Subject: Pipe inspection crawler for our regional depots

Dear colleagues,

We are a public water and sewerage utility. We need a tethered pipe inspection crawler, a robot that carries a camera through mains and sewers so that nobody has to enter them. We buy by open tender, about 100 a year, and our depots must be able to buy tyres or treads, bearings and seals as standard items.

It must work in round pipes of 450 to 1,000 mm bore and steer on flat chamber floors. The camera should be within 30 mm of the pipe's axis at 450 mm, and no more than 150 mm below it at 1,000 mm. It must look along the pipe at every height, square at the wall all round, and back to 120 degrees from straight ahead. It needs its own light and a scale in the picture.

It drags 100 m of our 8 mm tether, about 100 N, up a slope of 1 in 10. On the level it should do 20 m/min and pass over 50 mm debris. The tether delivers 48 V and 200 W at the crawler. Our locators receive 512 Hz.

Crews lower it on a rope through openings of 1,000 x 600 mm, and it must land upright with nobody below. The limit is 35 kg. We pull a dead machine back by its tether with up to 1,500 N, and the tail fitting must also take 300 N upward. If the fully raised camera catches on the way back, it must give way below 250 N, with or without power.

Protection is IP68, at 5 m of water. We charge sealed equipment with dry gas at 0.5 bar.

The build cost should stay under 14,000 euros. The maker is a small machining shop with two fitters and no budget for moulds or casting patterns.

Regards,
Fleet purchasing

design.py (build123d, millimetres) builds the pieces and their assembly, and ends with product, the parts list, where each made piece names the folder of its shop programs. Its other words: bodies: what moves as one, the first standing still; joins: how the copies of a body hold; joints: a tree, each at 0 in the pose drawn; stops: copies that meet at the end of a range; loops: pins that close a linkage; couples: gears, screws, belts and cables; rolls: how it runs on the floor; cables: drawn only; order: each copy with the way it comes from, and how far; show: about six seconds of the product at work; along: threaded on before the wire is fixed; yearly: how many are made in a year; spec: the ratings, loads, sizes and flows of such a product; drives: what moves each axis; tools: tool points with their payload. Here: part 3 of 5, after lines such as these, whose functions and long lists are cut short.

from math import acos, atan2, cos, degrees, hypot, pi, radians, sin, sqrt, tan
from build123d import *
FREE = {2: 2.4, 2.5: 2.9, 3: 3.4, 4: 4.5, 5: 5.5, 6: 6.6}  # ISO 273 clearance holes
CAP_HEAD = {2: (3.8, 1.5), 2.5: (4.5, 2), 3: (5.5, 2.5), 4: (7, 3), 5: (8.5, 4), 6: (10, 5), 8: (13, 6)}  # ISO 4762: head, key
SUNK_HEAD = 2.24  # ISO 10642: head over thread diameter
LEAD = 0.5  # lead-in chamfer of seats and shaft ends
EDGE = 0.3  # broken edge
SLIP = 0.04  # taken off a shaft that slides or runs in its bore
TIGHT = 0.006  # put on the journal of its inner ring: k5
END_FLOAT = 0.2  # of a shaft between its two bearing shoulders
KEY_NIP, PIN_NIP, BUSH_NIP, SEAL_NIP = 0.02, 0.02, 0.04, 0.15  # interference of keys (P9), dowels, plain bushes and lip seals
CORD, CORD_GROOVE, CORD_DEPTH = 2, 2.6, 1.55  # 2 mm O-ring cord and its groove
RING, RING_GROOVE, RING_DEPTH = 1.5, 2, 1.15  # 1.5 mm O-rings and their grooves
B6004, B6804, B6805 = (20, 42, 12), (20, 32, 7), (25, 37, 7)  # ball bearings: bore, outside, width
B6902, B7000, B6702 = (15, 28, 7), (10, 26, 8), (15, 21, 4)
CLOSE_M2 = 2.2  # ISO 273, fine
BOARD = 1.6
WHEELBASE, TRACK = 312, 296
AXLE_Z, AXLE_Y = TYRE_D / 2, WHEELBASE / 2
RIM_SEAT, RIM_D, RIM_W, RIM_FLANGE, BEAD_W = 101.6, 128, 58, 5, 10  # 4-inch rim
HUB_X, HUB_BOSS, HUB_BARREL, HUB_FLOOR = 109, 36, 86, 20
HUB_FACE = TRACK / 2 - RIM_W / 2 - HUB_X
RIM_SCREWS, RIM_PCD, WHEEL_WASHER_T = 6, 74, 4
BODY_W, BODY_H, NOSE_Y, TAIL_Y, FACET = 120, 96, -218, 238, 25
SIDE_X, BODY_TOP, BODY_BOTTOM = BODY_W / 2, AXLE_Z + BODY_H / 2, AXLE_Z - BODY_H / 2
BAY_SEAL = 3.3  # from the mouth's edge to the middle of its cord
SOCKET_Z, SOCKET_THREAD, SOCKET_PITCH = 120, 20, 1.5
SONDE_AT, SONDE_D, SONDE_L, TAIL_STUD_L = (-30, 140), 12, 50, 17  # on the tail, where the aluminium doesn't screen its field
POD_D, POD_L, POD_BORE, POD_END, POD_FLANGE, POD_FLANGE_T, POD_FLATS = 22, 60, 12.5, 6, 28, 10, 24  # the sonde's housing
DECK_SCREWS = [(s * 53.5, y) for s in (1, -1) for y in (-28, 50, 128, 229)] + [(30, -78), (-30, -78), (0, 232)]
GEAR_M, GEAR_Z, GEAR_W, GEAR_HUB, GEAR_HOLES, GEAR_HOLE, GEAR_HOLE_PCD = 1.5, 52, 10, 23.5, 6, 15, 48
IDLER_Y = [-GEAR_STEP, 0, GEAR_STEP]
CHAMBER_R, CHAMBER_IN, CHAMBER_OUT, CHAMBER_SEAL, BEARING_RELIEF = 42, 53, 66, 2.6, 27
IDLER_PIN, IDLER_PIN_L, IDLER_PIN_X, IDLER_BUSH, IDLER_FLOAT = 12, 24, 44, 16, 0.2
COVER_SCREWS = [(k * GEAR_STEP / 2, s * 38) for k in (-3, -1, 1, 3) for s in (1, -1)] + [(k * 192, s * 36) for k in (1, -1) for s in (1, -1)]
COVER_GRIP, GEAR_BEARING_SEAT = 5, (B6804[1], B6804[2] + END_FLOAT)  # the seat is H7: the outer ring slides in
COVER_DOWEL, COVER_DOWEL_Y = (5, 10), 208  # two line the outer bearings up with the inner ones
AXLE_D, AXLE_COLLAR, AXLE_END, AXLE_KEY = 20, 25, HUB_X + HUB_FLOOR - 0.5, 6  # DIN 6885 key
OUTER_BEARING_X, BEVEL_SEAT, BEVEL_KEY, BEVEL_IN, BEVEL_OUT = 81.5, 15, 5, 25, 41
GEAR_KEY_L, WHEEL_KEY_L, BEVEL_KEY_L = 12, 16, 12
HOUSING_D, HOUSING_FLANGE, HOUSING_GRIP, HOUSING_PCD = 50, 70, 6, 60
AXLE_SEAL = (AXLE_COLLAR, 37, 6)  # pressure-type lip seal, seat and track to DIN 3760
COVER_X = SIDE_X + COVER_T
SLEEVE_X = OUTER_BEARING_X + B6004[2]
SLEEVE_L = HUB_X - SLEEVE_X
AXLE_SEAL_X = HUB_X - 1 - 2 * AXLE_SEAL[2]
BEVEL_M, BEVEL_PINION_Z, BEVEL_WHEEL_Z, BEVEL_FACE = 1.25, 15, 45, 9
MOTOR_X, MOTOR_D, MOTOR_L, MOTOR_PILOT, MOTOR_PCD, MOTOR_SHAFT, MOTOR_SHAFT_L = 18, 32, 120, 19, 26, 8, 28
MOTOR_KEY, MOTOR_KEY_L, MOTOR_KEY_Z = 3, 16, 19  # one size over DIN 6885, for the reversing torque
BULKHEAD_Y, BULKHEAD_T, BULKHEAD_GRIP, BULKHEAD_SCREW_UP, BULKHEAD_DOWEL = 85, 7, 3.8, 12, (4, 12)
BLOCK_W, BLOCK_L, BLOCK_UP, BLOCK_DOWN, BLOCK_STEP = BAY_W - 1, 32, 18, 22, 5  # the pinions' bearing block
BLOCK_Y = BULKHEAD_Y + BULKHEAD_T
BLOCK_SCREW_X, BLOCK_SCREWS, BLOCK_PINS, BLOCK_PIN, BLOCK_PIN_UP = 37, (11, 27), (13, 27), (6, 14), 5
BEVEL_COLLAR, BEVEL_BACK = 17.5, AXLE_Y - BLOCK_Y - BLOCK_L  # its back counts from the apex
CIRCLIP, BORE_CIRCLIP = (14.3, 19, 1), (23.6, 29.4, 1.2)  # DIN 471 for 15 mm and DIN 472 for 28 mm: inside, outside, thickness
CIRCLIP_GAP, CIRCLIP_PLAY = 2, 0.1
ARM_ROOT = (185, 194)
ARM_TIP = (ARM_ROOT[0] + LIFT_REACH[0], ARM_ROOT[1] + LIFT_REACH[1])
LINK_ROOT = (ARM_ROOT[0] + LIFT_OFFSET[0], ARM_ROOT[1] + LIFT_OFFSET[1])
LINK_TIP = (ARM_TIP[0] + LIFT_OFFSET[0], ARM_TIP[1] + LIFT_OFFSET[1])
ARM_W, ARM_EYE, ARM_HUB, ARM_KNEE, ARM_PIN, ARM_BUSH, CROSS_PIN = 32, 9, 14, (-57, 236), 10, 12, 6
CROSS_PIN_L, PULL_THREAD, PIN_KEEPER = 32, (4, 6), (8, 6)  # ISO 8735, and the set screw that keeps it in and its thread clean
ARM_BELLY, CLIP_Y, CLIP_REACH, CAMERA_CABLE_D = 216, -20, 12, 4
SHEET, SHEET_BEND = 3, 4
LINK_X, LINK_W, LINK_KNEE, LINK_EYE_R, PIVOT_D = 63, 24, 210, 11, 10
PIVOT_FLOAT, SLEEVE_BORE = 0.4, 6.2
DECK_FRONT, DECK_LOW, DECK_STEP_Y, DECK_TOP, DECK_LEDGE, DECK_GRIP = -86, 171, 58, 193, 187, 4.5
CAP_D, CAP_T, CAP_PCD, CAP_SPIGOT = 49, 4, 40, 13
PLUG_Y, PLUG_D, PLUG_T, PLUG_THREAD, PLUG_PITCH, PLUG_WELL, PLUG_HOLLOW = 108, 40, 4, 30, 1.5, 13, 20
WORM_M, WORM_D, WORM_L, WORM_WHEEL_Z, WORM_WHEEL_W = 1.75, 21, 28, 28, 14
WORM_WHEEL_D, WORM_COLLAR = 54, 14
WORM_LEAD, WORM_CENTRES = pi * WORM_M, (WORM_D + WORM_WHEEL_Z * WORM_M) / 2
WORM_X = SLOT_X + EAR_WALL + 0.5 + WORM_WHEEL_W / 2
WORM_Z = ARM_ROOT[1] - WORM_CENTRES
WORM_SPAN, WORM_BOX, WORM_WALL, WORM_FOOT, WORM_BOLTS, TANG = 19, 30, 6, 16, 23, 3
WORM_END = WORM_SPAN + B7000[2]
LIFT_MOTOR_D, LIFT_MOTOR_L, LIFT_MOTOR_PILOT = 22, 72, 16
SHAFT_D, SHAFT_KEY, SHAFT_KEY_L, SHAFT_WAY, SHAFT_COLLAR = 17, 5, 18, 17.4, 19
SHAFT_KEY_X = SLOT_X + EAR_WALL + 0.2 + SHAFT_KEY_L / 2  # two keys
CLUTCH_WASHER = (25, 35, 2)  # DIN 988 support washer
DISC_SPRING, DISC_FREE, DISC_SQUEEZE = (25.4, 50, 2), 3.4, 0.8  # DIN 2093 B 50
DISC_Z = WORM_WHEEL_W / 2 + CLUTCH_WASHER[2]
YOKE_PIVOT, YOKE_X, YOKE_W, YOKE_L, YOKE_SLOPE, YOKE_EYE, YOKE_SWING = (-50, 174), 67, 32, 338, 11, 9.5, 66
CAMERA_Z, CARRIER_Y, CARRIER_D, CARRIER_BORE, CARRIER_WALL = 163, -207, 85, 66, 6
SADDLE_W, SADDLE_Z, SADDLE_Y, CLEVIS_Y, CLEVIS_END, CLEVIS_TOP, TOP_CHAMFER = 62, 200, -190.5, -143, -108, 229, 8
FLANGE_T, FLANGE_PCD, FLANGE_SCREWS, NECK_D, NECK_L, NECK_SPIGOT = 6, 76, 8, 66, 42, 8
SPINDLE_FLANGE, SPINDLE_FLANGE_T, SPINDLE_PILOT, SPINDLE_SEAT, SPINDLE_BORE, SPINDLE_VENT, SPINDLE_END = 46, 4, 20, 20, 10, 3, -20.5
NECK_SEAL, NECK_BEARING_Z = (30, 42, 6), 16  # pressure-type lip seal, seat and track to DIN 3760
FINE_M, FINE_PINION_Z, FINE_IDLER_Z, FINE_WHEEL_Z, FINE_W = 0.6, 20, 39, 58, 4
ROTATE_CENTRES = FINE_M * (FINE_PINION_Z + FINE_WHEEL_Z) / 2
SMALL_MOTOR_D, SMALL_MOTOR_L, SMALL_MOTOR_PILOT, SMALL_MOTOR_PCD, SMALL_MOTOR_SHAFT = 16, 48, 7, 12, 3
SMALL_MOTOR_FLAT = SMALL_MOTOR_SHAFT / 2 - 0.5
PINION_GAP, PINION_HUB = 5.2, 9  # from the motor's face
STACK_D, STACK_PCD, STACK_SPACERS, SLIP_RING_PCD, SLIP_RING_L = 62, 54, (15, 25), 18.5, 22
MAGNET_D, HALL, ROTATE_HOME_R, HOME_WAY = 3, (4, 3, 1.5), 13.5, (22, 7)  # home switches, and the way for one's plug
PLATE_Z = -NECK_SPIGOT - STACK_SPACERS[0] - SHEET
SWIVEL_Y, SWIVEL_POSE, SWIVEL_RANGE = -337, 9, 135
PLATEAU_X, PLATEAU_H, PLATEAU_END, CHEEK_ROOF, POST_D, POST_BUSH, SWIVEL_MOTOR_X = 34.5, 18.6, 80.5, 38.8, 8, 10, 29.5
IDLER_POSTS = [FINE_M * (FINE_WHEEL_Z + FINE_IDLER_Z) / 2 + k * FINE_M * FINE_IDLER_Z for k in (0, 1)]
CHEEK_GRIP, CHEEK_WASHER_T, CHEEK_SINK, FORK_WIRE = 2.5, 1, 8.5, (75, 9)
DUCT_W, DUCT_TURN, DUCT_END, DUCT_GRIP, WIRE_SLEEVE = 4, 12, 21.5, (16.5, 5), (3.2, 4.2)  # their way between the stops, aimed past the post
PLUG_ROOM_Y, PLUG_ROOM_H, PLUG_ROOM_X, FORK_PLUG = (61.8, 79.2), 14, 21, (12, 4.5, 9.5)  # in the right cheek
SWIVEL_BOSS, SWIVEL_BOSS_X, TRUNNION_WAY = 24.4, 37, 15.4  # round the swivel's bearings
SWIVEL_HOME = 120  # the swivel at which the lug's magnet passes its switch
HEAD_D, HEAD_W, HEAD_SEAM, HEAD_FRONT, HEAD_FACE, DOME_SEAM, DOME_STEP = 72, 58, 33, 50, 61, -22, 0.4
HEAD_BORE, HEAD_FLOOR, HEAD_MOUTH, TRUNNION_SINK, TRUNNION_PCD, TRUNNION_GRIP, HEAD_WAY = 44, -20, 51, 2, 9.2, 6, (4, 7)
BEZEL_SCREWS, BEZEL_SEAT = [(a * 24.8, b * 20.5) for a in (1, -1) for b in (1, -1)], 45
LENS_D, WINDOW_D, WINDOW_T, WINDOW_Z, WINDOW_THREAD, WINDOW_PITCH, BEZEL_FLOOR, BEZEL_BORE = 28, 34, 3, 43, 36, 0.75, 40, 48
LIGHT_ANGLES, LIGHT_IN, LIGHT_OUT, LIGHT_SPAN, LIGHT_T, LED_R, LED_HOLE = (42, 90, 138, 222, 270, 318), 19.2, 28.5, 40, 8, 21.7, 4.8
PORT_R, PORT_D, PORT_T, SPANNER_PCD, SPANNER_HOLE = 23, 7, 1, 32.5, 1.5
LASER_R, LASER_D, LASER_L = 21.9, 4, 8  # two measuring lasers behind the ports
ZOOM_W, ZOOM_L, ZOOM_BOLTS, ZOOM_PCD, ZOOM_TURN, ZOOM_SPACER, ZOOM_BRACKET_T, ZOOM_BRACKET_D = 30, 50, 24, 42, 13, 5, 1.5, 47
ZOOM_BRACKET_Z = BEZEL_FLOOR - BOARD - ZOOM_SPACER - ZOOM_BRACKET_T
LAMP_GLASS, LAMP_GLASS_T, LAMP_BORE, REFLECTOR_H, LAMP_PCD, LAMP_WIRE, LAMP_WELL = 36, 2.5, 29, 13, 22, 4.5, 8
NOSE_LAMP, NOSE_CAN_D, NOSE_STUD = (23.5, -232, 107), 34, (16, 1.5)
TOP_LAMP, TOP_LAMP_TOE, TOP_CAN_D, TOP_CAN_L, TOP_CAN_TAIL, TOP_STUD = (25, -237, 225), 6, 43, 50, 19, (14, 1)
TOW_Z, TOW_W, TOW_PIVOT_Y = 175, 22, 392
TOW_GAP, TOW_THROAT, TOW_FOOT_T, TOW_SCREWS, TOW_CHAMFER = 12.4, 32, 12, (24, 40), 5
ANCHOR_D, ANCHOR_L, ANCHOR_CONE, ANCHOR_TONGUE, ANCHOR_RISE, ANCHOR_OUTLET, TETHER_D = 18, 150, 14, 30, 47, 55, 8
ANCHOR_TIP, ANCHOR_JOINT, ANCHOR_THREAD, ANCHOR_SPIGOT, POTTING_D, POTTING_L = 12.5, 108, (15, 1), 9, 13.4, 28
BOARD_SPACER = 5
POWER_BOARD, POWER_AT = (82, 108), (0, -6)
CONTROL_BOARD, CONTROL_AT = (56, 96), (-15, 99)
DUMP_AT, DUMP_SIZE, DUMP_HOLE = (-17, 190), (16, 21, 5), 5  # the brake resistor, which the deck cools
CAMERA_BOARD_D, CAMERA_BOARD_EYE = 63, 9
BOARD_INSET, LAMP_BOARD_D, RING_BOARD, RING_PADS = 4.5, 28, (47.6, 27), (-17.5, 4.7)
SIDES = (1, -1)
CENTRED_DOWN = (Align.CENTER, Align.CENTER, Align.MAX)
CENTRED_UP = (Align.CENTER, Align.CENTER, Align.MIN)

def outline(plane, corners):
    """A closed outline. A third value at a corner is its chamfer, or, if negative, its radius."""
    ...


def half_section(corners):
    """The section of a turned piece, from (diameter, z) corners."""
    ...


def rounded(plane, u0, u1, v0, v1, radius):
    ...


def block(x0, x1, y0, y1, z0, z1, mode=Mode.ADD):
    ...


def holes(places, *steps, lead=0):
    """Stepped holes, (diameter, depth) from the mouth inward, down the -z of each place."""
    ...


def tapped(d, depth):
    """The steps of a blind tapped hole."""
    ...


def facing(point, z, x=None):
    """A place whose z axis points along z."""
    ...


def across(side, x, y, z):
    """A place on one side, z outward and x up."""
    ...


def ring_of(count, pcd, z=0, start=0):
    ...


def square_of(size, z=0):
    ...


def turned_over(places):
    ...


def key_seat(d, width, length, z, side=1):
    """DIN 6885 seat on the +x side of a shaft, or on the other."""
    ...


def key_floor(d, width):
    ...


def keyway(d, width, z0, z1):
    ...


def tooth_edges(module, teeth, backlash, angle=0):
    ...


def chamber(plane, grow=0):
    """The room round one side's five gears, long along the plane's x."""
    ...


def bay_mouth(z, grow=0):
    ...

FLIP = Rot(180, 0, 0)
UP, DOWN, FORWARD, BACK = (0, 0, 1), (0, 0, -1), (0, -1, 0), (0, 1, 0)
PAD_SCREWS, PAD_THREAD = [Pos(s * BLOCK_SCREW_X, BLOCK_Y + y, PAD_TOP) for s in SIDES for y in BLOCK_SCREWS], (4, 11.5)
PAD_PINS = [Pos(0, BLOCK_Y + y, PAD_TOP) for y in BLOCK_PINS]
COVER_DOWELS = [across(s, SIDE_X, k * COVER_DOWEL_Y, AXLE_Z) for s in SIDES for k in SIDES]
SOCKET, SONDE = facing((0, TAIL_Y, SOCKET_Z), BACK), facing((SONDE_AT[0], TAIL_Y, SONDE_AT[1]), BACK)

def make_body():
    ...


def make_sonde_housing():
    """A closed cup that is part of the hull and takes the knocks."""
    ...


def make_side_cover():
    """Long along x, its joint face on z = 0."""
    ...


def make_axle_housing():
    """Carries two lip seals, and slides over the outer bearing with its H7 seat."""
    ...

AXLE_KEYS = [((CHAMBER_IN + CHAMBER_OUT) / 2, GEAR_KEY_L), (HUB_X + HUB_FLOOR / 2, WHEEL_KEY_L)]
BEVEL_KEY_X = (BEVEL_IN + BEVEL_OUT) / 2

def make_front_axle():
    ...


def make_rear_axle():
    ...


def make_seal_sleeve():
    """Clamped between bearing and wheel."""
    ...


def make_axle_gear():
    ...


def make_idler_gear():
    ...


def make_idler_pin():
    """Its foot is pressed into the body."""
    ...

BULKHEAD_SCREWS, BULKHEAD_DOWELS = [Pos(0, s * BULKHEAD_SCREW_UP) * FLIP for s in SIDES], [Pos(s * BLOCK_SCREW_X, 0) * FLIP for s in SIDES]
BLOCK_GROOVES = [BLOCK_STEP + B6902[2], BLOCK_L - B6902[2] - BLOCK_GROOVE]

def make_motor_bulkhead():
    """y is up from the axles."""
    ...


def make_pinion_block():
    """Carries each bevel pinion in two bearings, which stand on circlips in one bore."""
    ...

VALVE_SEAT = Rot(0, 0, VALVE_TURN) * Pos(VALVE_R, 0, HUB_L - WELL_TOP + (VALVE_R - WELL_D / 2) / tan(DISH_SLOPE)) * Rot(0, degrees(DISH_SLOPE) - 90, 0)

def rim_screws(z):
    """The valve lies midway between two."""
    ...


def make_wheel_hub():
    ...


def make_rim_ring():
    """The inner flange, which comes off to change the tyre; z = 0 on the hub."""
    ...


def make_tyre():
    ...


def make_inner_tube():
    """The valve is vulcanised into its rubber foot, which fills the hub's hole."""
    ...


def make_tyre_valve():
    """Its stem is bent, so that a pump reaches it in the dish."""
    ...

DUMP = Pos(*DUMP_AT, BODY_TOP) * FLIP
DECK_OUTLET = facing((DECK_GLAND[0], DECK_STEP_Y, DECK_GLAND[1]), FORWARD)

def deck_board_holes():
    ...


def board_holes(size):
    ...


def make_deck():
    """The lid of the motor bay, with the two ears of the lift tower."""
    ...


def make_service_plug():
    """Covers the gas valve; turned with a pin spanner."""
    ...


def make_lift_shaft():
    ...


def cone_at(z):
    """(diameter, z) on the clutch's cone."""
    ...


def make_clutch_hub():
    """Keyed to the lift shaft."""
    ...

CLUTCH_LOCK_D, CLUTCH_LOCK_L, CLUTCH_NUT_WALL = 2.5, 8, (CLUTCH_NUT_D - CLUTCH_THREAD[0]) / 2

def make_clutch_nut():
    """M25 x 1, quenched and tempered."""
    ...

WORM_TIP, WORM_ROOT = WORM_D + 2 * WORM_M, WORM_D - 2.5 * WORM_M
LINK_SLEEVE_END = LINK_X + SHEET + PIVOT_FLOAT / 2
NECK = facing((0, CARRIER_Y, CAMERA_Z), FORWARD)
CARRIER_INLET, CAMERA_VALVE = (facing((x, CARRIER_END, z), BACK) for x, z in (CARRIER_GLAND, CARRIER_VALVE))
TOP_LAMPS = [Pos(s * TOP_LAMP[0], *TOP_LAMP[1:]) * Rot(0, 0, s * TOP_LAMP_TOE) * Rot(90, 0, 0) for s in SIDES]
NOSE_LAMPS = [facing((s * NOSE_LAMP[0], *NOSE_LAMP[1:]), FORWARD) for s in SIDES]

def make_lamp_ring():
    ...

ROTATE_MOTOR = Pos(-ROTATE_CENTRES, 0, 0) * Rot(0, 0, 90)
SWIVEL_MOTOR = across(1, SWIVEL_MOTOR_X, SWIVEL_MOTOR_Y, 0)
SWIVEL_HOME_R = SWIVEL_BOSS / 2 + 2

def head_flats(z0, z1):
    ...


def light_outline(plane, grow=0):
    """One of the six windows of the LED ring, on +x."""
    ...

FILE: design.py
def make_bezel():
    spigot, seat, relief = HEAD_MOUTH - 0.2, WINDOW_D + 0.3, WINDOW_THREAD + 0.3
    with BuildPart() as bezel:
        revolve(half_section([
            (BEZEL_BORE, HEAD_SEAM - 3), (spigot, HEAD_SEAM - 3, EDGE), (spigot, HEAD_SEAM), (HEAD_D, HEAD_SEAM, EDGE), (HEAD_D, HEAD_FRONT - 5.5, -5), (HEAD_FACE, HEAD_FRONT, -3),
            (WINDOW_THREAD, HEAD_FRONT), (WINDOW_THREAD, WINDOW_Z + 2.5), (relief, WINDOW_Z + 2.5), (relief, WINDOW_Z + 1), (seat, WINDOW_Z + 1), (seat, WINDOW_Z),
            (LENS_D + 3, WINDOW_Z), (LENS_D + 3, WINDOW_Z - RING_DEPTH), (LENS_D - 1.5, WINDOW_Z - RING_DEPTH), (LENS_D - 1.5, BEZEL_FLOOR), (BEZEL_BORE, BEZEL_FLOOR)]), Axis.Z)
        head_flats(HEAD_SEAM, HEAD_FRONT)
        for angle in LIGHT_ANGLES:
            extrude(light_outline(Plane(Rot(0, 0, angle) * Pos(0, 0, HEAD_FRONT))), -LIGHT_T, mode=Mode.SUBTRACT)
        holes([Rot(0, 0, a) * Pos(LED_R, 0, HEAD_FRONT) for a in LIGHT_ANGLES], (LED_HOLE, HEAD_FRONT - BEZEL_FLOOR))
        holes(ring_of(2, 2 * PORT_R, HEAD_FRONT), (PORT_D + 0.1, PORT_T))
        holes(ring_of(2, 2 * LASER_R, HEAD_FRONT), (LASER_D + 0.1, HEAD_FRONT - BEZEL_FLOOR))
        holes([Pos(x, y, HEAD_FRONT) for x, y in BEZEL_SCREWS], (5, HEAD_FRONT - BEZEL_SEAT), (FREE[2.5], HEAD_FRONT - HEAD_SEAM))
        holes(turned_over(ring_of(2, ZOOM_PCD, BEZEL_FLOOR, ZOOM_TURN)), *tapped(2, 4))
    return bezel.part


def make_light_window():
    """A clear light guide, frosted in front, that reaches down to its LED."""
    with BuildPart() as window:
        extrude(light_outline(Plane.XY, -0.15), LIGHT_T)
    return window.part


def make_window_ring():
    """M36 x 0.75; presses the window on its O-ring."""
    glass = WINDOW_Z + WINDOW_T
    with BuildPart() as ring:
        revolve(half_section([(LENS_D, glass), (WINDOW_THREAD, glass, LEAD), (WINDOW_THREAD, HEAD_FRONT, LEAD), (LENS_D + 4, HEAD_FRONT), (LENS_D, glass + 1.5)]), Axis.Z)
        holes(ring_of(2, SPANNER_PCD, HEAD_FRONT), (SPANNER_HOLE, 2))
    return ring.part


def make_zoom_bracket():
    """Notched round the plug of the LED ring."""
    with BuildPart() as bracket:
        Cylinder(ZOOM_BRACKET_D / 2, ZOOM_BRACKET_T, align=CENTRED_UP)
        holes([FLIP], (26, ZOOM_BRACKET_T))
        holes(ring_of(2, ZOOM_PCD, ZOOM_BRACKET_T, ZOOM_TURN) + square_of(ZOOM_BOLTS, ZOOM_BRACKET_T), (FREE[2], ZOOM_BRACKET_T))
        extrude(rounded(Plane.XY, -ZOOM_BRACKET_D, RING_PADS[0] + 3, RING_PADS[1] - 4, RING_PADS[1] + 4, 1.5), ZOOM_BRACKET_T, mode=Mode.SUBTRACT)
    return bracket.part


# ================================================================ tether fittings
TOW_L, TOW_FOOT = TOW_PIVOT_Y + TOW_W / 2 - TAIL_Y, TOW_SCREWS[1] + 9
TOW_BAR_HOLES = [facing((s * x, TOW_FOOT_T, 0), BACK) for s in SIDES for x in TOW_SCREWS]
TOW_EYE = across(1, TOW_W / 2, TOW_PIVOT_Y - TAIL_Y, 0)


def make_tow_bar():
    """The foot lies on y = 0; the stem runs along y and ends in a clevis."""
    half = TOW_W / 2
    with BuildPart() as bar:
        side = [(TOW_FOOT, 0), (TOW_FOOT, TOW_FOOT_T, 2), (half, TOW_FOOT_T, -6.5), (half, TOW_L)]
        extrude(outline(Plane.XY, side + [(-c[0], *c[1:]) for c in side[::-1]]), half, both=True)
        chamfer(bar.edges().filter_by(Axis.X).group_by(Axis.Y)[-1], TOW_CHAMFER)
        slot = rounded(Plane.XY, -TOW_GAP / 2, TOW_GAP / 2, TOW_EYE.position.Y - TOW_THROAT, TOW_L + TOW_GAP, 5.2)
        extrude(slot, half, both=True, mode=Mode.SUBTRACT)
        holes(TOW_BAR_HOLES, (FREE[6], TOW_FOOT_T))
        holes([TOW_EYE], (FREE[6], TOW_W))
    return bar.part


def make_anchor_sleeve():
    """The anchor hangs on it like a shackle, with room for grit."""
    d = PIVOT_D - 0.8
    with BuildPart() as sleeve:
        revolve(half_section([(SLEEVE_BORE, 0), (d, 0, EDGE), (d, TOW_GAP, EDGE), (SLEEVE_BORE, TOW_GAP)]), Axis.Z)
    return sleeve.part


ANCHOR_BEND, ANCHOR_BEND_R, ANCHOR_BORE, ANCHOR_FLAT = 40, 5 * TETHER_D, TETHER_D + 0.5, TOW_GAP / 2 - 0.7
ANCHOR_WAY, ANCHOR_RUN_OUT = 10, 14  # the groove for the tether in its grommet, and the straight after the bend
ANCHOR_EXIT = Pos(0, 0, ANCHOR_OUTLET) * Rot(ANCHOR_BEND - 180, 0, 0)
ANCHOR_BEND_Z = ANCHOR_OUTLET + ANCHOR_BEND_R * tan(radians(ANCHOR_BEND / 2))


def anchor_way():
    """The tether's centre line, from the anchor's axis out by its +y side."""
    leave, end = ((ANCHOR_EXIT * Pos(0, 0, ANCHOR_BEND_Z - ANCHOR_OUTLET + run)).position for run in (0, ANCHOR_RUN_OUT))
    return Wire([Edge.make_tangent_arc((0, 0, ANCHOR_BEND_Z), DOWN, leave), Edge.make_line(leave, end)])


def make_tether_anchor():
    """The socket is screwed on its spigot; the tether leaves by a round-bottomed groove, on a bend of five diameters. It swings about x."""
    (d, pitch), end = ANCHOR_THREAD, ANCHOR_JOINT + ANCHOR_SPIGOT
    with BuildPart() as anchor:
        revolve(half_section([(0, -9), (ANCHOR_D, -9, 2), (ANCHOR_D, ANCHOR_JOINT), (d - 1.4 * pitch, ANCHOR_JOINT), (d - 1.4 * pitch, ANCHOR_JOINT + 2 * pitch),
                              (d, ANCHOR_JOINT + 2 * pitch), (d, end, 0.7 * pitch), (0, end)]), Axis.Z)
        for s in SIDES:
            block(s * ANCHOR_FLAT, s * ANCHOR_D, -ANCHOR_D, ANCHOR_D, -9, ANCHOR_TONGUE, Mode.SUBTRACT)
        holes([across(1, ANCHOR_D / 2, 0, 0)], (PIVOT_D, ANCHOR_D))
        holes([Pos(0, 0, end)], (ANCHOR_BORE, end - ANCHOR_BEND_Z))
        with BuildSketch(Plane.XY.offset(ANCHOR_BEND_Z)) as groove:
            SlotCenterPoint((0, ANCHOR_D / 2), (0, 0), ANCHOR_WAY)
        sweep(groove.sketch, anchor_way(), mode=Mode.SUBTRACT)
        revolve(groove.sketch.face().split(Plane.YZ), Axis((0, 0, ANCHOR_BEND_Z), FORWARD), 180, mode=Mode.SUBTRACT)
    return anchor.part


def make_anchor_grommet():
    """A rubber sleeve that lines the groove and stands out of it, where the loop flexes."""
    with BuildPart() as grommet:
        with BuildSketch(Plane.XY.offset(ANCHOR_BEND_Z)):
            Circle((ANCHOR_WAY - SLIP) / 2)
            Circle(TETHER_D / 2, mode=Mode.SUBTRACT)
        sweep(path=anchor_way())
    return grommet.part


POTTING_Z = ANCHOR_JOINT + ANCHOR_SPIGOT + 1


def make_anchor_socket():
    """The tether's aramid is splayed and potted in its taper, so that a pull wedges it; the mouth is rounded."""
    d, relief = ANCHOR_THREAD[0], POTTING_Z - 2
    with BuildPart() as socket:
        revolve(half_section([
            (d, ANCHOR_JOINT), (ANCHOR_D, ANCHOR_JOINT), (ANCHOR_D, ANCHOR_L - ANCHOR_CONE, -10), (ANCHOR_TIP, ANCHOR_L), (ANCHOR_BORE, ANCHOR_L, -1.5),
            (ANCHOR_BORE, POTTING_Z + POTTING_L), (POTTING_D, POTTING_Z), (d + 0.3, POTTING_Z), (d + 0.3, relief), (d, relief)]), Axis.Z)
    return socket.part


# ================================================================ bare boards
def square_board(size):
    with BuildPart() as board:
        extrude(rounded(Plane.XY, -size[0] / 2, size[0] / 2, -size[1] / 2, size[1] / 2, 2), BOARD)
        holes([Pos(x, y, BOARD) for x, y in board_holes(size)], (3.2, BOARD))
    return board.part


def round_board(d, *drillings):
    with BuildPart() as board:
        Cylinder(d / 2, BOARD, align=CENTRED_UP)
        for places, size in drillings:
            holes([Pos(0, 0, BOARD) * p for p in places], (size, BOARD))
    return board.part


def make_power_board():
    return square_board(POWER_BOARD)


def make_control_board():
    return square_board(CONTROL_BOARD)


def make_camera_board():
    """Notched round the rotate motor and the lamp leads; the slip ring's leads pass its eye."""
    ways = [Pos(), Pos(0, 2 - CAMERA_BOARD_D / 2)]
    return round_board(CAMERA_BOARD_D, (ring_of(3, STACK_PCD), 3.2), ([Pos(-ROTATE_CENTRES - 2, 0)], SMALL_MOTOR_D + 6), (ways, CAMERA_BOARD_EYE))


def make_lamp_board():
    return round_board(LAMP_BOARD_D, (ring_of(2, LAMP_PCD), CLOSE_M2))


def make_ring_board():
    return round_board(RING_BOARD[0], ([Pos()], RING_BOARD[1]), (ring_of(2, ZOOM_PCD, start=ZOOM_TURN), CLOSE_M2))


# ================================================================ bought parts
def hex_socket(key, z, depth):
    with BuildSketch(Plane.XY.offset(z)) as socket:
        RegularPolygon(key / 2, 6, major_radius=False)
    extrude(socket.sketch, -depth, mode=Mode.SUBTRACT)


def make_screw(standard, d, length):
    """ISO 4762, 7380, 10642 or 4026, the shank toward -z."""
    head, key = CAP_HEAD[d]
    shank = [(0, -length), (d, -length, 0.1 * d)]
    with BuildPart() as screw:
        if standard == 4762:
            revolve(half_section(shank + [(d, 0), (head, 0), (head, d, 0.08 * d), (0, d)]), Axis.Z)
            hex_socket(key, d, 0.55 * d)
        elif standard == 7380:
            top = 0.55 * d
            revolve(half_section(shank + [(d, 0), (1.75 * d, 0), (1.75 * d, 0.08 * d), (1.4 * d, 0.42 * d, -0.5 * d), (0.8 * d, top), (0, top)]), Axis.Z)
            hex_socket(key - 1, top, 0.35 * d)
        elif standard == 10642:
            revolve(half_section(shank + [(d, -(SUNK_HEAD - 1) * d / 2), (SUNK_HEAD * d, 0), (0, 0)]), Axis.Z)
            hex_socket(0.63 * d, 0, 0.4 * d)
        else:
            revolve(half_section(shank + [(d, 0), (0, 0)]), Axis.Z)
            hex_socket(d / 2, 0, 0.4 * length)
    return screw.part


def make_ring(bore, outside, height):
    """A washer, bush or disc on z = 0."""
    with BuildPart() as ring:
        revolve(half_section([(bore, 0), (outside, 0), (outside, height), (bore, height)]), Axis.Z)
    return ring.part


def make_circlip(size):
    with BuildPart() as clip:
        add(make_ring(*size))
        block(0, size[1], -CIRCLIP_GAP / 2, CIRCLIP_GAP / 2, 0, size[2], Mode.SUBTRACT)
    return clip.part


def make_bearing(size):
    """The inner and the outer ring."""
    bore, outside, width = size
    split = bore + 0.32 * (outside - bore)
    return make_ring(bore, split, width), make_ring(split + 0.5, outside, width)


def make_lip_seal(size):
    """Pressure type, with a short, spring-loaded lip; it is open to the pressure at z = 0."""
    shaft, outside, width = size[0], size[1] + SEAL_NIP, size[2]
    with BuildPart() as seal:
        revolve(half_section([(shaft, 0.3 * width), (shaft + 2, 0.2 * width), (shaft + 2.4, 0.7 * width), (outside - 2, 0.7 * width), (outside - 2, 0),
                              (outside, 0), (outside, width), (shaft + 1, width)]), Axis.Z)
    return seal.part


def make_o_ring(bore, cord=RING):
    with BuildPart() as ring:
        Torus((bore + cord) / 2, cord / 2)
    return ring.part


def make_x_ring(size, shaft):
    """Four lips, which seal both ways; its groove presses it onto the shaft. Its middle is on z = 0."""
    cord = size[1]
    with BuildPart() as ring:
        with BuildSketch(Plane.XZ):
            with Locations((shaft / 2 + 0.45 * cord, 0)):
                Rectangle(0.7 * cord, 0.7 * cord)
                with GridLocations(0.56 * cord, 0.56 * cord, 2, 2):
                    Circle(0.22 * cord)
        revolve(axis=Axis.Z)
    return ring.part


def make_box(size):
    with BuildPart() as box:
        Box(*size, align=CENTRED_UP)
    return box.part


def make_potting():
    """It fills the taper and lines the mouth, so that the jacket touches no metal."""
    mouth, length = ANCHOR_BORE - SLIP, ANCHOR_L - POTTING_Z
    with BuildPart() as cone:
        revolve(half_section([(TETHER_D, 0), (POTTING_D - SLIP, 0), (mouth, POTTING_L), (mouth, length), (TETHER_D, length)]), Axis.Z)
    return cone.part


def make_cord(path, d):
    """An O-ring laid along the outline of a sketch."""
    wire = path.face().outer_wire()
    with BuildPart() as cord:
        with BuildSketch(Plane(wire @ 0, z_dir=wire % 0)):
            Circle(d / 2)
        sweep(path=wire)
    return cord.part


def make_key(width, length):
    """DIN 6885 A, lying along z, its back on x = 0."""
    with BuildPart() as key:
        with BuildSketch(Plane.YZ):
            SlotOverall(length, width, rotation=90)
        extrude(amount=width)
    return key.part


def make_dowel(d, length):
    with BuildPart() as pin:
        revolve(half_section([(0, 0), (d, 0, 0.1 * d), (d, length, 0.1 * d), (0, length)]), Axis.Z)
    return pin.part


def make_cross_pin():
    """Its tapped end lies toward the arm's back, where a puller draws it."""
    with BuildPart() as pin:
        add(make_dowel(CROSS_PIN + 2 * TIGHT, CROSS_PIN_L))
        holes([Pos(0, 0, CROSS_PIN_L)], *tapped(*PULL_THREAD))
    return pin.part


def make_disc_spring():
    """As fitted, its inner edge on z = 0."""
    (bore, outside, thickness), height = DISC_SPRING, DISC_FREE - DISC_SQUEEZE
    with BuildPart() as spring:
        revolve(half_section([(bore, 0), (outside, height - thickness), (outside, height), (bore, thickness)]), Axis.Z)
    return spring.part


def make_brake_resistor():
    """TO-247, its screw hole at the origin and its leads toward +y."""
    width, length, height = DUMP_SIZE
    with BuildPart() as resistor:
        block(-width / 2, width / 2, -DUMP_HOLE, length - DUMP_HOLE, 0, height)
        holes([FLIP], (FREE[3], height))
    return resistor.part


def make_flanged_bush():
    with BuildPart() as bush:
        revolve(half_section([(ARM_PIN, -15), (ARM_BUSH + BUSH_NIP, -15, EDGE), (ARM_BUSH + BUSH_NIP, 0), (16, 0), (16, 0.9), (ARM_PIN, 0.9)]), Axis.Z)
    return bush.part


def hexagon(flats, z0, z1):
    with BuildSketch(Plane.XY.offset(z0)) as section:
        RegularPolygon(flats / 2, 6, major_radius=False)
    extrude(section.sketch, z1 - z0)


def spacer_thread(length):
    return min(length - 0.6, 7)


def make_spacer(d, length, stud):
    """Hexagon spacer on z = 0, a stud below and a tapped hole above."""
    with BuildPart() as spacer:
        hexagon({2: 3.5, 3: 5}[d], 0, length)
        Cylinder(d / 2, stud, align=CENTRED_DOWN)
        holes([Pos(0, 0, length)], (d, spacer_thread(length)))
    return spacer.part


def make_lock_nut():
    with BuildPart() as nut:
        hexagon(10, 0, 5.2)
        Cylinder(4.5, 7, align=CENTRED_UP)
        holes([FLIP], (6, 7))
    return nut.part


def make_gland():
    with BuildPart() as gland:
        seal = [(6.5, 20), (CAMERA_CABLE_D, 19), (CAMERA_CABLE_D, 13), (6.5, 12)]  # drawn shut on the cable
        revolve(half_section([(6.5, -8), (12, -8), (12, 5.5), (16.7, 5.5), (16.7, 22, -4), (6.5, 22), *seal]), Axis.Z)
        hexagon(15, 0, 3.5)
        holes([FLIP], (6.5, 4))
    return gland.part


CLIP_EYE = Pos(CLIP_REACH, 0, CAMERA_CABLE_D / 2 + 1)


def make_cable_clip():
    """A P-clip under the arm; its screw hole is at the origin."""
    with BuildPart() as clip:
        block(-5, CLIP_REACH, -5, 5, 0, 1)
        with Locations(CLIP_EYE):
            Cylinder(CAMERA_CABLE_D / 2 + 1, 10, rotation=(90, 0, 0))
            Cylinder(CAMERA_CABLE_D / 2, 10, rotation=(90, 0, 0), mode=Mode.SUBTRACT)
        holes([FLIP], (FREE[4], 1))
    return clip.part


def make_gas_valve():
    with BuildPart() as valve:
        revolve(half_section([(0, -9), (8, -9, LEAD), (8, 0), (7.7, 3), (7.7, 12, LEAD), (0, 12)]), Axis.Z)
        hexagon(11, 0, 3)
    return valve.part


def make_tether_socket():
    with BuildPart() as socket:
        revolve(half_section([(0, -TAIL_STUD_L), (SOCKET_THREAD, -TAIL_STUD_L, 1), (SOCKET_THREAD, 19, LEAD), (15, 19), (15, 9), (0, 9)]), Axis.Z)
        hexagon(27, 0, 5)
    return socket.part


def make_tether_plug():
    with BuildPart() as plug:
        revolve(half_section([(0, 9), (14.8, 9), (14.8, 19), (20, 19), (20, 8), (25, 8, 1), (25, 28, 1), (20, 28), (20, 52, -6), (11, 80), (0, 80)]), Axis.Z)
    return plug.part


def make_gearmotor(d, length, pilot, shaft, screws, screw):
    """Gearhead, motor and encoder below z = 0."""
    with BuildPart() as motor:
        gearhead, encoder = -0.38 * length, -0.9 * length
        revolve(half_section([(shaft + 0.2, 2), (pilot - SLIP, 2, EDGE), (pilot - SLIP, 0), (d, 0, EDGE), (d, gearhead), (d - 0.6, gearhead), (d - 0.6, encoder),
                              (0.8 * d, encoder), (0.8 * d, -length, LEAD), (0, -length), (0, -6), (shaft + 0.2, -6)]), Axis.Z)
        if screws:
            holes(screws, (screw, 5))
    return motor.part


def make_small_motor_shaft():
    """With a flat on +x."""
    d, length = SMALL_MOTOR_SHAFT, PINION_GAP + 2 * FINE_W - 0.2
    with BuildPart() as shaft:
        revolve(half_section([(0, -5.8), (d, -5.8), (d, length, EDGE), (0, length)]), Axis.Z)
        block(SMALL_MOTOR_FLAT, d, -d, d, 0.35 * length, length, Mode.SUBTRACT)
    return shaft.part


def make_drive_motor_shaft():
    d = MOTOR_SHAFT - SLIP / 2
    with BuildPart() as shaft:
        revolve(half_section([(0, -5.8), (d, -5.8), (d, MOTOR_SHAFT_L, EDGE), (0, MOTOR_SHAFT_L)]), Axis.Z)
        key_seat(MOTOR_SHAFT, MOTOR_KEY, MOTOR_KEY_L, MOTOR_KEY_Z)
    return shaft.part


def make_lift_motor():
    """With a square mounting flange between z = -3 and 0."""
    with BuildPart() as motor:
        add(make_gearmotor(LIFT_MOTOR_D, LIFT_MOTOR_L, LIFT_MOTOR_PILOT, 6, [], 0))
        extrude(rounded(Plane.XY, -WORM_BOX / 2, WORM_BOX / 2, -WORM_BOX / 2, WORM_BOX / 2, 2), -SHEET)
        holes([Pos()], (6.2, SHEET))
        holes(square_of(WORM_BOLTS), (FREE[2.5], SHEET))
    return motor.part


def make_lift_motor_shaft():
    with BuildPart() as shaft:
        revolve(half_section([(0, -5.8), (6, -5.8), (6, 8.5, EDGE), (0, 8.5)]), Axis.Z)
        for s in SIDES:
            block(-6, 6, s * 4 - 4 + TANG / 2 * s, s * 4 + 4 + TANG / 2 * s, 2.5, 9, Mode.SUBTRACT)
    return shaft.part


def bevel_gear(teeth, mate, hub, back, bore):
    """A straight bevel gear below its apex at the origin, one tooth on +x."""
    cone, reach = atan2(teeth, mate), BEVEL_M * hypot(teeth, mate) / 2
    virtual, scale = teeth / cos(cone), 1 - BEVEL_FACE / reach
    heel = Plane((0, 0, -reach / cos(cone)), (cos(cone), 0, sin(cone)), (-sin(cone), 0, cos(cone)))
    pitch = BEVEL_M * virtual / 2
    root, rim = (heel.from_local_coords((pitch - k * BEVEL_M, 0, 0)) for k in (1.2, 2.6))
    with BuildPart() as gear:
        revolve(outline(Plane.XZ, [(bore / 2, root.Z * scale), (root.X * scale, root.Z * scale), (root.X, root.Z), (max(rim.X, hub / 2), rim.Z),
                                   (hub / 2, rim.Z - 0.5), (hub / 2, -back), (bore / 2, -back)]), Axis.Z)
        edges = tooth_edges(BEVEL_M, virtual, 0.15)
        outer = heel * Wire(edges + [Edge.make_line(edges[-1] @ 1, edges[0] @ 0)])
        tooth = Solid.make_loft([outer.scale(0.998, about=(0, 0, 0)), outer.scale(scale + 0.002, about=(0, 0, 0))], ruled=True)
        add([tooth.moved(Rot(0, 0, k * 360 / teeth)) for k in range(teeth)])
    return gear.part


BEVEL_SCREW_Z, CIRCLIP_Z = 4.5 - BEVEL_OUT + MOTOR_X, BLOCK_Y + BLOCK_STEP - AXLE_Y - END_FLOAT / 2 - CIRCLIP[2]


def make_bevel_wheel():
    with BuildPart() as wheel:
        add(bevel_gear(BEVEL_WHEEL_Z, BEVEL_PINION_Z, 30, BEVEL_OUT - MOTOR_X, BEVEL_SEAT))
        keyway(BEVEL_SEAT, BEVEL_KEY, -BEVEL_OUT, 0)
        holes([facing((15, 0, BEVEL_SCREW_Z), (1, 0, 0))], (4, 7))
    return wheel.part


def make_bevel_pinion():
    """One with its shank, which runs in two bearings between a collar and a circlip; the gearhead's shaft only turns it."""
    shank, end, floor = B6902[0] + 2 * TIGHT, CIRCLIP_Z - 1.9, BULKHEAD_Y + MOTOR_SHAFT_L + 1 - AXLE_Y
    with BuildPart() as pinion:
        add(bevel_gear(BEVEL_PINION_Z, BEVEL_WHEEL_Z, B6902[0], BEVEL_BACK, 0))
        revolve(half_section([
            (0, 2 - BEVEL_BACK), (BEVEL_COLLAR, 2 - BEVEL_BACK, EDGE), (BEVEL_COLLAR, -BEVEL_BACK), (shank, -BEVEL_BACK), (shank, CIRCLIP_Z + CIRCLIP[2] + CIRCLIP_PLAY),
            (CIRCLIP[0], CIRCLIP_Z + CIRCLIP[2] + CIRCLIP_PLAY), (CIRCLIP[0], CIRCLIP_Z), (shank, CIRCLIP_Z), (shank, end, LEAD), (MOTOR_SHAFT, end, LEAD), (MOTOR_SHAFT, floor),
            (0, floor)]), Axis.Z)
        keyway(MOTOR_SHAFT, MOTOR_KEY, end, floor)
    return pinion.part


def worm_flank(across_face, depth, side):
    """(radius, angle) of the point on the wheel that the worm's flank touches, so far across the face and from the worm's axis."""
    radius, slope, screw = hypot(depth, across_face), tan(radians(20)), WORM_LEAD / (2 * pi)
    along = screw * atan2(across_face, depth) + side * (WORM_LEAD / 4 - (radius - WORM_D / 2) * slope)
    contact = (depth - WORM_D / 2) / (screw * across_face / radius ** 2 + side * slope * depth / radius)
    return hypot(WORM_CENTRES - depth, contact), atan2(contact, WORM_CENTRES - depth) - (contact - along) / (WORM_CENTRES - WORM_D / 2)


def worm_wheel_gap(z):
    """One tooth gap, cut across at z."""
    at = lambda r, a: (r * cos(a), r * sin(a), z)
    tip, root = sqrt((WORM_TIP / 2) ** 2 - z ** 2), WORM_CENTRES - sqrt((WORM_D / 2 + 1.25 * WORM_M) ** 2 - z ** 2)
    flanks = [[worm_flank(z, tip + share * (WORM_ROOT / 2 - tip), side) for share in (0, 0.5, 1)] for side in SIDES]
    (a, b), (foot_a, foot_b) = ([at(*point) for point in side] for side in flanks), (at(root, side[0][1]) for side in flanks)
    return Wire([Edge.make_line(foot_a, a[0]), Edge.make_three_point_arc(*a), Edge.make_line(a[2], b[2]), Edge.make_three_point_arc(*b[::-1]),
                 Edge.make_line(b[0], foot_b), Edge.make_line(foot_b, foot_a)])


def make_worm_wheel():
    """Throated, so that it wraps the worm and bears along lines; right-hand, bored to the clutch's cone."""
    half, rim, throat = WORM_WHEEL_W / 2, WORM_WHEEL_D / 2, WORM_D / 2 - WORM_M
    lip = sqrt(throat ** 2 - (WORM_CENTRES - rim) ** 2)
    with BuildPart() as wheel:
        with BuildSketch(Plane.XZ):
            with BuildLine():
                for s in SIDES:
                    Polyline((cone_at(s * half)[0] / 2, s * half), (rim - LEAD, s * half), (rim, s * (half - LEAD)), (rim, s * lip))
                Line(*[(cone_at(s * half)[0] / 2, s * half) for s in SIDES])
                ThreePointArc((rim, lip), (WORM_CENTRES - throat, 0), (rim, -lip))
            make_face()
        revolve(axis=Axis.Z)
        gap = Solid.make_loft([worm_wheel_gap(k * (half + 0.2) / 2) for k in range(-2, 3)])
        add([gap.moved(Rot(0, 0, (k + 0.5) * 360 / WORM_WHEEL_Z)) for k in range(WORM_WHEEL_Z)], mode=Mode.SUBTRACT)
    return wheel.part


def make_slip_ring():
    with BuildPart() as stator:
        revolve(half_section([(8.2, 0), (24, 0), (24, -2), (12.5, -2), (12.5, -SLIP_RING_L, LEAD), (0, -SLIP_RING_L), (0, -12), (8.2, -12)]), Axis.Z)
        holes(ring_of(3, SLIP_RING_PCD), (FREE[2], 2))
    return stator.part


def make_zoom_block():
    """Its front face is z = 0."""
    with BuildPart() as zoom:
        extrude(rounded(Plane.XY, -ZOOM_W / 2, ZOOM_W / 2, -ZOOM_W / 2, ZOOM_W / 2, 1.5), -ZOOM_L)
        revolve(half_section([(0, 0), (25, 0), (25, 10), (22, 10), (21, 8), (18, 8), (17, 6), (14, 6), (13, 4), (0, 5.5)]), Axis.Z)
        holes(square_of(ZOOM_BOLTS), (2, 5))
    return zoom.part


# ================================================================ places
def lift(z):
    return Pos(0, 0, z)


def turn(angle):
    return Rot(0, 0, angle)


def radial(radius, z):
    """A place on a hub's +x side, z outward."""
    return facing((radius, 0, z), (1, 0, 0))


CORNERS = [(s, y) for s in SIDES for y in (-AXLE_Y, AXLE_Y)]  # left front, left rear, right front, right rear
AXLES = [across(s, 0, y, AXLE_Z) for s, y in CORNERS]
HUBS = [place * lift(HUB_X) for place in AXLES]
HOUSINGS = [place * lift(COVER_X) for place in AXLES]
TYRES = [place * lift(TRACK / 2) for place in AXLES]
GEAR_MIDDLE = (CHAMBER_IN + CHAMBER_OUT) / 2
IDLERS = [across(s, GEAR_MIDDLE, y, AXLE_Z) * turn(180 / GEAR_Z * (y != 0)) for s in SIDES for y in IDLER_Y]
COVERS = [facing((s * SIDE_X, 0, AXLE_Z), (s, 0, 0), BACK) for s in SIDES]
BULKHEAD = facing((0, BULKHEAD_Y, AXLE_Z), BACK, (-1, 0, 0))
MOTORS = [facing((s * MOTOR_X, BULKHEAD_Y, AXLE_Z), BACK, UP) for s in SIDES]
BEVEL_WHEELS = [facing((s * MOTOR_X, AXLE_Y, AXLE_Z), (-s, 0, 0)) for s in SIDES]
BEVEL_PINIONS = [place * lift(AXLE_Y - BULKHEAD_Y) for place in MOTORS]
BLOCK = BULKHEAD * lift(BULKHEAD_T)
SONDE_FOOT = SONDE * lift(POD_L - POD_END - SONDE_L)

SHAFT = across(1, 0, *ARM_ROOT)
CLUTCH = SHAFT * lift(WORM_X)
CAPS = [across(s, SIDE_X, *ARM_ROOT) for s in SIDES]
WORM_BOX_AT = Pos(WORM_X, ARM_ROOT[0], WORM_Z)
WORM = WORM_BOX_AT * facing((0, 0, 0), BACK, UP)
LIFT_MOTOR = WORM * lift(-WORM_END - WORM_WALL)

LINK_PIVOTS = [across(s, SIDE_X, *at) for s in SIDES for at in (LINK_ROOT, LINK_TIP)]
ARM_PIN_ENDS = [across(s, SADDLE_W / 2, *ARM_TIP) for s in SIDES]
PIVOT_WASHERS = [place * lift(LINK_SLEEVE_END - SIDE_X) for place in LINK_PIVOTS]
WASHER_T = 1.6
CLIP = Pos(-4, CLIP_Y, ARM_BELLY) * FLIP
YOKE = Pos(0, *YOKE_PIVOT) * Rot(YOKE_SLOPE, 0, 0) * facing((0, 0, 0), (1, 0, 0), BACK)
YOKE_PIVOTS = [across(s, SIDE_X, *YOKE_PIVOT) for s in SIDES]
DECK_BOARDS = [Pos(*at, BODY_TOP - BOARD_SPACER) * FLIP for at in (POWER_AT, CONTROL_AT)]
DECK_SPACERS = [Pos(x, y, BODY_TOP) * FLIP for x, y in deck_board_holes()]

LAMPS = NOSE_LAMPS + TOP_LAMPS
PLATE = NECK * lift(PLATE_Z)
STACK = [NECK * place * FLIP for place in ring_of(3, STACK_PCD, -NECK_SPIGOT)]
CAMERA_BOARD = PLATE * lift(-STACK_SPACERS[1]) * FLIP
FORK = Pos(0, SWIVEL_Y, CAMERA_Z)
CHEEKS = [FORK * facing((0, 0, 0), (s, 0, 0), BACK) for s in SIDES]
CHEEK_WASHERS = [cheek * Pos(IDLER_POSTS[0], 0, CHEEK_ROOF + CHEEK_GRIP) for cheek in CHEEKS]
DUCT, DUCT_LEVEL = CHEEKS[1] * turn(-DUCT_TURN), PLATEAU_X + WIRE_SLEEVE[1] / 2
HEAD = FORK * Rot(90 + SWIVEL_POSE, 0, 0)
TRUNNIONS = [HEAD * facing((0, 0, 0), (s, 0, 0)) for s in SIDES]
ZOOM = HEAD * lift(ZOOM_BRACKET_Z)
HOME_SWITCHES = [PLATE * Pos(0, ROTATE_HOME_R, SHEET), CHEEKS[1] * turn(180 - SWIVEL_HOME) * Pos(SWIVEL_HOME_R, 0, PLATEAU_X) * turn(90)]  # rotate, swivel
FORK_PLUGS = [FORK * facing((-PLUG_ROOM_X - 2, sum(PLUG_ROOM_Y) / 2, PLUG_ROOM_H - FORK_PLUG[1] / 2), (-1, 0, 0), BACK),  # head
              FORK * facing((-PLUG_ROOM_X - 7, PLUG_ROOM_Y[1] - FORK_PLUG[1] / 2, 2), DOWN)]  # swivel motor and home switch


def meshed(angle, teeth, mate):
    """The turn of a gear's mate, ahead of it on the line of centres, when the gear is turned by angle."""
    return 180 - 180 / mate - angle * teeth / mate


SWIVEL_PHASES = [SWIVEL_POSE + 180]
for teeth, mate in ((FINE_WHEEL_Z, FINE_IDLER_Z), (FINE_IDLER_Z, FINE_IDLER_Z), (FINE_IDLER_Z, FINE_PINION_Z)):
    SWIVEL_PHASES.append(meshed(SWIVEL_PHASES[-1], teeth, mate))
SWIVEL_IDLERS = [CHEEKS[0] * Pos(y, 0, PLATEAU_X + 0.15) * turn(a) for y, a in zip(IDLER_POSTS, SWIVEL_PHASES[1:])]
SMALL_MOTORS = [PLATE * ROTATE_MOTOR, FORK * SWIVEL_MOTOR]  # rotate, swivel
SMALL_SHAFTS = [SMALL_MOTORS[0] * turn(90 + 180 / FINE_PINION_Z), SMALL_MOTORS[1] * turn(SWIVEL_PHASES[3] - 90)]
PINIONS = [place * lift(PINION_GAP) for place in SMALL_SHAFTS]

TOW_BAR = Pos(0, TAIL_Y, TOW_Z)
TOW_PIN = across(1, 0, TOW_PIVOT_Y, TOW_Z)
ANCHOR = Pos(0, TOW_PIVOT_Y, TOW_Z) * Rot(90 - ANCHOR_RISE, 0, 0)

SCREWS = {  # standard, thread, length
    "Cover screw": (4762, 4, 12), "Housing screw": (4762, 4, 12), "Deck screw": (4762, 4, 12), "Flange screw": (4762, 4, 12), "Wheel screw": (4762, 8, 20),
    "Rim screw": (10642, 5, 16), "Bulkhead screw": (4762, 5, 16), "Motor screw": (4762, 3, 8), "Pinion block screw": (4762, 4, 50),
    "Bevel set screw": (4026, 4, 5), "Cap screw": (10642, 3, 10), "Clutch set screw": (4026, CLUTCH_LOCK_D, CLUTCH_LOCK_L), "Resistor screw": (4762, 3, 10),
    "Worm housing screw": (4762, 5, 16), "Worm end screw": (4762, 2.5, 8), "Link screw": (7380, 6, 16), "Yoke screw": (7380, 6, 20), "Arm pin screw": (7380, 6, 12),
    "Clip screw": (7380, 4, 8), "Board screw": (4762, 3, 5), "Bracket screw": (4762, 4, 20), "Lamp board screw": (4762, 2, 5), "Spindle screw": (10642, 3, 10),
    "Wheel set screw": (4026, 3, 5), "Pinion set screw": (4026, 2, 3), "Small motor screw": (4762, 2, 6), "Slip ring screw": (4762, 2, 5), "Cheek screw": (7380, 4, 8),
    "Trunnion screw": (4762, 2, 10), "Bezel screw": (4762, 2.5, 16), "Zoom screw": (4762, 2, 5), "Tow bar screw": (4762, 6, 20), "Anchor bolt": (4762, 6, 30),
    "Cross pin set screw": (4026, *PIN_KEEPER)}
O_RINGS = {"Housing O-ring": 47.5, "Sleeve O-ring": AXLE_D, "Cap O-ring": 30.5, "Plug O-ring": PLUG_THREAD, "Lamp O-ring": 30.5, "Neck O-ring": 63.5, "Spindle O-ring": SPINDLE_PILOT,
           "Bezel O-ring": HEAD_MOUTH, "Window O-ring": LENS_D, "Nose stud O-ring": NOSE_STUD[0], "Top stud O-ring": TOP_STUD[0] - 1,
           "Sonde O-ring": SOCKET_THREAD, "Neck sleeve O-ring": B6805[0]}  # bores
BEARINGS = {"Wheel bearing": ("6004", B6004), "Gear bearing": ("6804", B6804), "Lift bearing": ("6902", B6902), "Worm bearing": ("7000", B7000),
            "Pinion bearing": ("6902", B6902), "Neck bearing": ("6805", B6805), "Swivel bearing": ("6702", B6702)}

if __name__ == "__main__":
    screw = {name: make_screw(*size) for name, size in SCREWS.items()}
    o_ring = {name: make_o_ring(bore) for name, bore in O_RINGS.items()}
    bearing = {name: make_bearing(size) for name, (_, size) in BEARINGS.items()}
    seats = {"Wheel bearing": [p * lift(OUTER_BEARING_X) for p in AXLES], "Gear bearing": [p * lift(CHAMBER_IN - B6804[2]) for p in AXLES],
             "Lift bearing": [p * lift(-CAP_SPIGOT) for p in CAPS], "Worm bearing": [WORM * lift(z) for z in (-WORM_END, WORM_SPAN)],
             "Neck bearing": [NECK * lift(z) for z in (NECK_BEARING_Z, -NECK_SPIGOT)], "Swivel bearing": [p * lift(SWIVEL_BOSS_X - B6702[2]) for p in CHEEKS],
             "Pinion bearing": [p * lift(BULKHEAD_T + z) for p in MOTORS for z in (BLOCK_L - B6902[2], BLOCK_STEP)]}

    def at(places, piece):
        return [place * piece for place in places]

    def each(places, pattern):
        return [place * p for place in places for p in pattern]

    def rings(name, which):
        return at(seats[name], bearing[name][which])

    small_motor = make_gearmotor(SMALL_MOTOR_D, SMALL_MOTOR_L, SMALL_MOTOR_PILOT, SMALL_MOTOR_SHAFT, ring_of(2, SMALL_MOTOR_PCD), 2)
    drive_motor = make_gearmotor(MOTOR_D, MOTOR_L, MOTOR_PILOT, MOTOR_SHAFT, ring_of(4, MOTOR_PCD, start=45), 3)
    lamp_ring, pivot_washer = make_lamp_ring(), make_ring(6.4, 12, WASHER_T)
    assembly = Compound(children=[
        Location() * make_body(),  # Body-1
        *at(COVERS, make_side_cover()),  # Side cover
        *at(each(COVERS, [lift(CORD_DEPTH / 2)]), make_cord(chamber(Plane.XY, CHAMBER_SEAL), CORD)),  # Cover seal
        *at(each(COVERS, [Pos(x, y, COVER_GRIP) for x, y in COVER_SCREWS]), screw["Cover screw"]),  # Cover screw
        *at(each(COVER_DOWELS, [lift(-COVER_DOWEL[1] / 2)]), make_dowel(*COVER_DOWEL)),  # Cover dowel
        *at(HOUSINGS, make_axle_housing()),  # Axle housing
        *at(each(HOUSINGS, [lift(-4.5)]), o_ring["Housing O-ring"]),  # Housing O-ring
        *at(each(HOUSINGS, ring_of(4, HOUSING_PCD, HOUSING_GRIP, 45)), screw["Housing screw"]),  # Housing screw
        *at(each(AXLES, [lift(AXLE_SEAL_X), lift(AXLE_SEAL_X + 2 * AXLE_SEAL[2]) * FLIP]), make_lip_seal(AXLE_SEAL)),  # Axle seal
        *rings("Wheel bearing", 0),  # Wheel bearing inner ring
        *rings("Wheel bearing", 1),  # Wheel bearing outer ring
        *rings("Gear bearing", 0),  # Gear bearing inner ring
        *rings("Gear bearing", 1),  # Gear bearing outer ring
        *at(AXLES[0::2], make_front_axle()),  # Front axle
        *at(AXLES[1::2], make_rear_axle()),  # Rear axle
        *at(each(AXLES, [lift(SLEEVE_X)]), make_seal_sleeve()),  # Seal sleeve
        *at(each(AXLES, [lift(SLEEVE_X + SLEEVE_L / 2)]), o_ring["Sleeve O-ring"]),  # Sleeve O-ring
        *at(each(AXLES, [lift(GEAR_MIDDLE)]), make_axle_gear()),  # Axle gear
        *at(each(AXLES, [Pos(key_floor(AXLE_D, AXLE_KEY), 0, AXLE_KEYS[0][0])]), make_key(AXLE_KEY, GEAR_KEY_L)),  # Gear key
        *at(each(AXLES, [Pos(key_floor(AXLE_D, AXLE_KEY), 0, AXLE_KEYS[1][0])]), make_key(AXLE_KEY, WHEEL_KEY_L)),  # Wheel key
        *at(IDLERS, make_idler_gear()),  # Idler gear
        *at(each(IDLERS, [lift(-6)]), make_ring(IDLER_PIN + SLIP, IDLER_BUSH + BUSH_NIP, 12)),  # Idler bush
        *at(each(IDLERS, [lift(IDLER_PIN_X - GEAR_MIDDLE)]), make_idler_pin()),  # Idler pin
        *at(BEVEL_WHEELS, make_bevel_wheel()),  # Bevel wheel
        *at(each(AXLES[1::2], [Pos(key_floor(BEVEL_SEAT, BEVEL_KEY), 0, BEVEL_KEY_X)]), make_key(BEVEL_KEY, BEVEL_KEY_L)),  # Bevel key
        *at(BEVEL_PINIONS, make_bevel_pinion()),  # Bevel pinion
        *at(each(BEVEL_WHEELS, [radial(key_floor(BEVEL_SEAT, BEVEL_KEY) + BEVEL_KEY + 5, BEVEL_SCREW_Z)]), screw["Bevel set screw"]),  # Bevel set screw
        *rings("Pinion bearing", 0),  # Pinion bearing inner ring
        *rings("Pinion bearing", 1),  # Pinion bearing outer ring
        *at(each(BEVEL_PINIONS, [lift(CIRCLIP_Z)]), make_circlip(CIRCLIP)),  # Pinion circlip
        *at(each(MOTORS, [lift(BULKHEAD_T + z + k * CIRCLIP_PLAY) for k, z in enumerate(BLOCK_GROOVES)]), make_circlip(BORE_CIRCLIP)),  # Block circlip
        BLOCK * make_pinion_block(),  # Pinion block-1
        *at(each(PAD_PINS, [lift(BLOCK_PIN_UP - BLOCK_PIN[1])]), make_dowel(*BLOCK_PIN)),  # Pinion block pin
        *at(each(PAD_SCREWS, [lift(BLOCK_DOWN + BLOCK_UP)]), screw["Pinion block screw"]),  # Pinion block screw
        *at([BLOCK * p * lift(-BULKHEAD_DOWEL[1] / 2) for p in BULKHEAD_DOWELS], make_dowel(*BULKHEAD_DOWEL)),  # Bulkhead dowel
        BULKHEAD * make_motor_bulkhead(),  # Motor bulkhead-1
        *at(each([BULKHEAD], BULKHEAD_SCREWS), screw["Bulkhead screw"]),  # Bulkhead screw
        *at(MOTORS, drive_motor),  # Drive motor
        *at(MOTORS, make_drive_motor_shaft()),  # Drive motor shaft
        *at(each(MOTORS, [Pos(key_floor(MOTOR_SHAFT, MOTOR_KEY), 0, MOTOR_KEY_Z)]), make_key(MOTOR_KEY, MOTOR_KEY_L)),  # Motor key
        *at(each(MOTORS, ring_of(4, MOTOR_PCD, BULKHEAD_GRIP, 45)), screw["Motor screw"]),  # Motor screw
        SONDE * make_sonde_housing(),  # Sonde housing-1
        SONDE * lift(-RING_DEPTH / 2) * o_ring["Sonde O-ring"],  # Sonde O-ring-1
        SONDE_FOOT * make_ring(0, SONDE_D, SONDE_L),  # Sonde-1
        *at(HUBS, make_wheel_hub()),  # Wheel hub
        *at(each(HUBS, [lift(HUB_FACE)]), make_rim_ring()),  # Rim ring
        *at(each(HUBS, rim_screws(HUB_FACE - RIM_FLANGE)), screw["Rim screw"]),  # Rim screw
        *at(TYRES, make_tyre()),  # Tyre
        *at(TYRES, make_inner_tube()),  # Inner tube
        *at(each(HUBS, [VALVE_SEAT]), make_tyre_valve()),  # Tyre valve
        *at(each(HUBS, [lift(HUB_FLOOR)]), make_ring(8.4, 30, WHEEL_WASHER_T)),  # Wheel washer
        *at(each(HUBS, [lift(HUB_FLOOR + WHEEL_WASHER_T)]), make_ring(8.7, 13.5, 2)),  # Wheel lock washer
        *at(each(HUBS, [lift(HUB_FLOOR + WHEEL_WASHER_T + 2)]), screw["Wheel screw"]),  # Wheel screw
        Location() * make_deck(),  # Deck-1
        lift(BODY_TOP - CORD_DEPTH / 2) * make_cord(bay_mouth(0, BAY_SEAL), CORD),  # Deck seal-1
        *at([Pos(x, y, BODY_TOP + DECK_GRIP) for x, y in DECK_SCREWS], screw["Deck screw"]),  # Deck screw
        Pos(0, PLUG_Y, DECK_TOP) * make_service_plug(),  # Service plug-1
        Pos(0, PLUG_Y, DECK_TOP - RING_DEPTH / 2) * o_ring["Plug O-ring"],  # Plug O-ring-1
        *at([Pos(0, PLUG_Y, DECK_TOP - PLUG_WELL), CAMERA_VALVE], make_gas_valve()),  # Gas valve
        DECK_BOARDS[0] * make_power_board(),  # Power board-1
        DECK_BOARDS[1] * make_control_board(),  # Control board-1
        *at(DECK_SPACERS, make_spacer(3, BOARD_SPACER, 4)),  # Board spacer
        *at(each(DECK_SPACERS, [lift(BOARD_SPACER + BOARD)]), screw["Board screw"]),  # Board screw
        DUMP * make_brake_resistor(),  # Brake resistor-1
        DUMP * lift(DUMP_SIZE[2]) * screw["Resistor screw"],  # Resistor screw-1
        *at([DECK_OUTLET, CARRIER_INLET], make_gland()),  # Gland
        SHAFT * make_lift_shaft(),  # Lift shaft-1
        *at([SHAFT * turn(a) * Pos(key_floor(SHAFT_D, SHAFT_KEY), 0, SHAFT_KEY_X) for a in (0, 180)], make_key(SHAFT_KEY, SHAFT_KEY_L)),  # Lift key
        CLUTCH * make_worm_wheel(),  # Worm wheel-1
        CLUTCH * make_clutch_hub(),  # Clutch hub-1
        CLUTCH * lift(WORM_WHEEL_W / 2) * make_ring(*CLUTCH_WASHER),  # Clutch washer-1
        CLUTCH * lift(DISC_Z) * make_disc_spring(),  # Clutch disc spring-1
        CLUTCH * make_clutch_nut(),  # Clutch nut-1
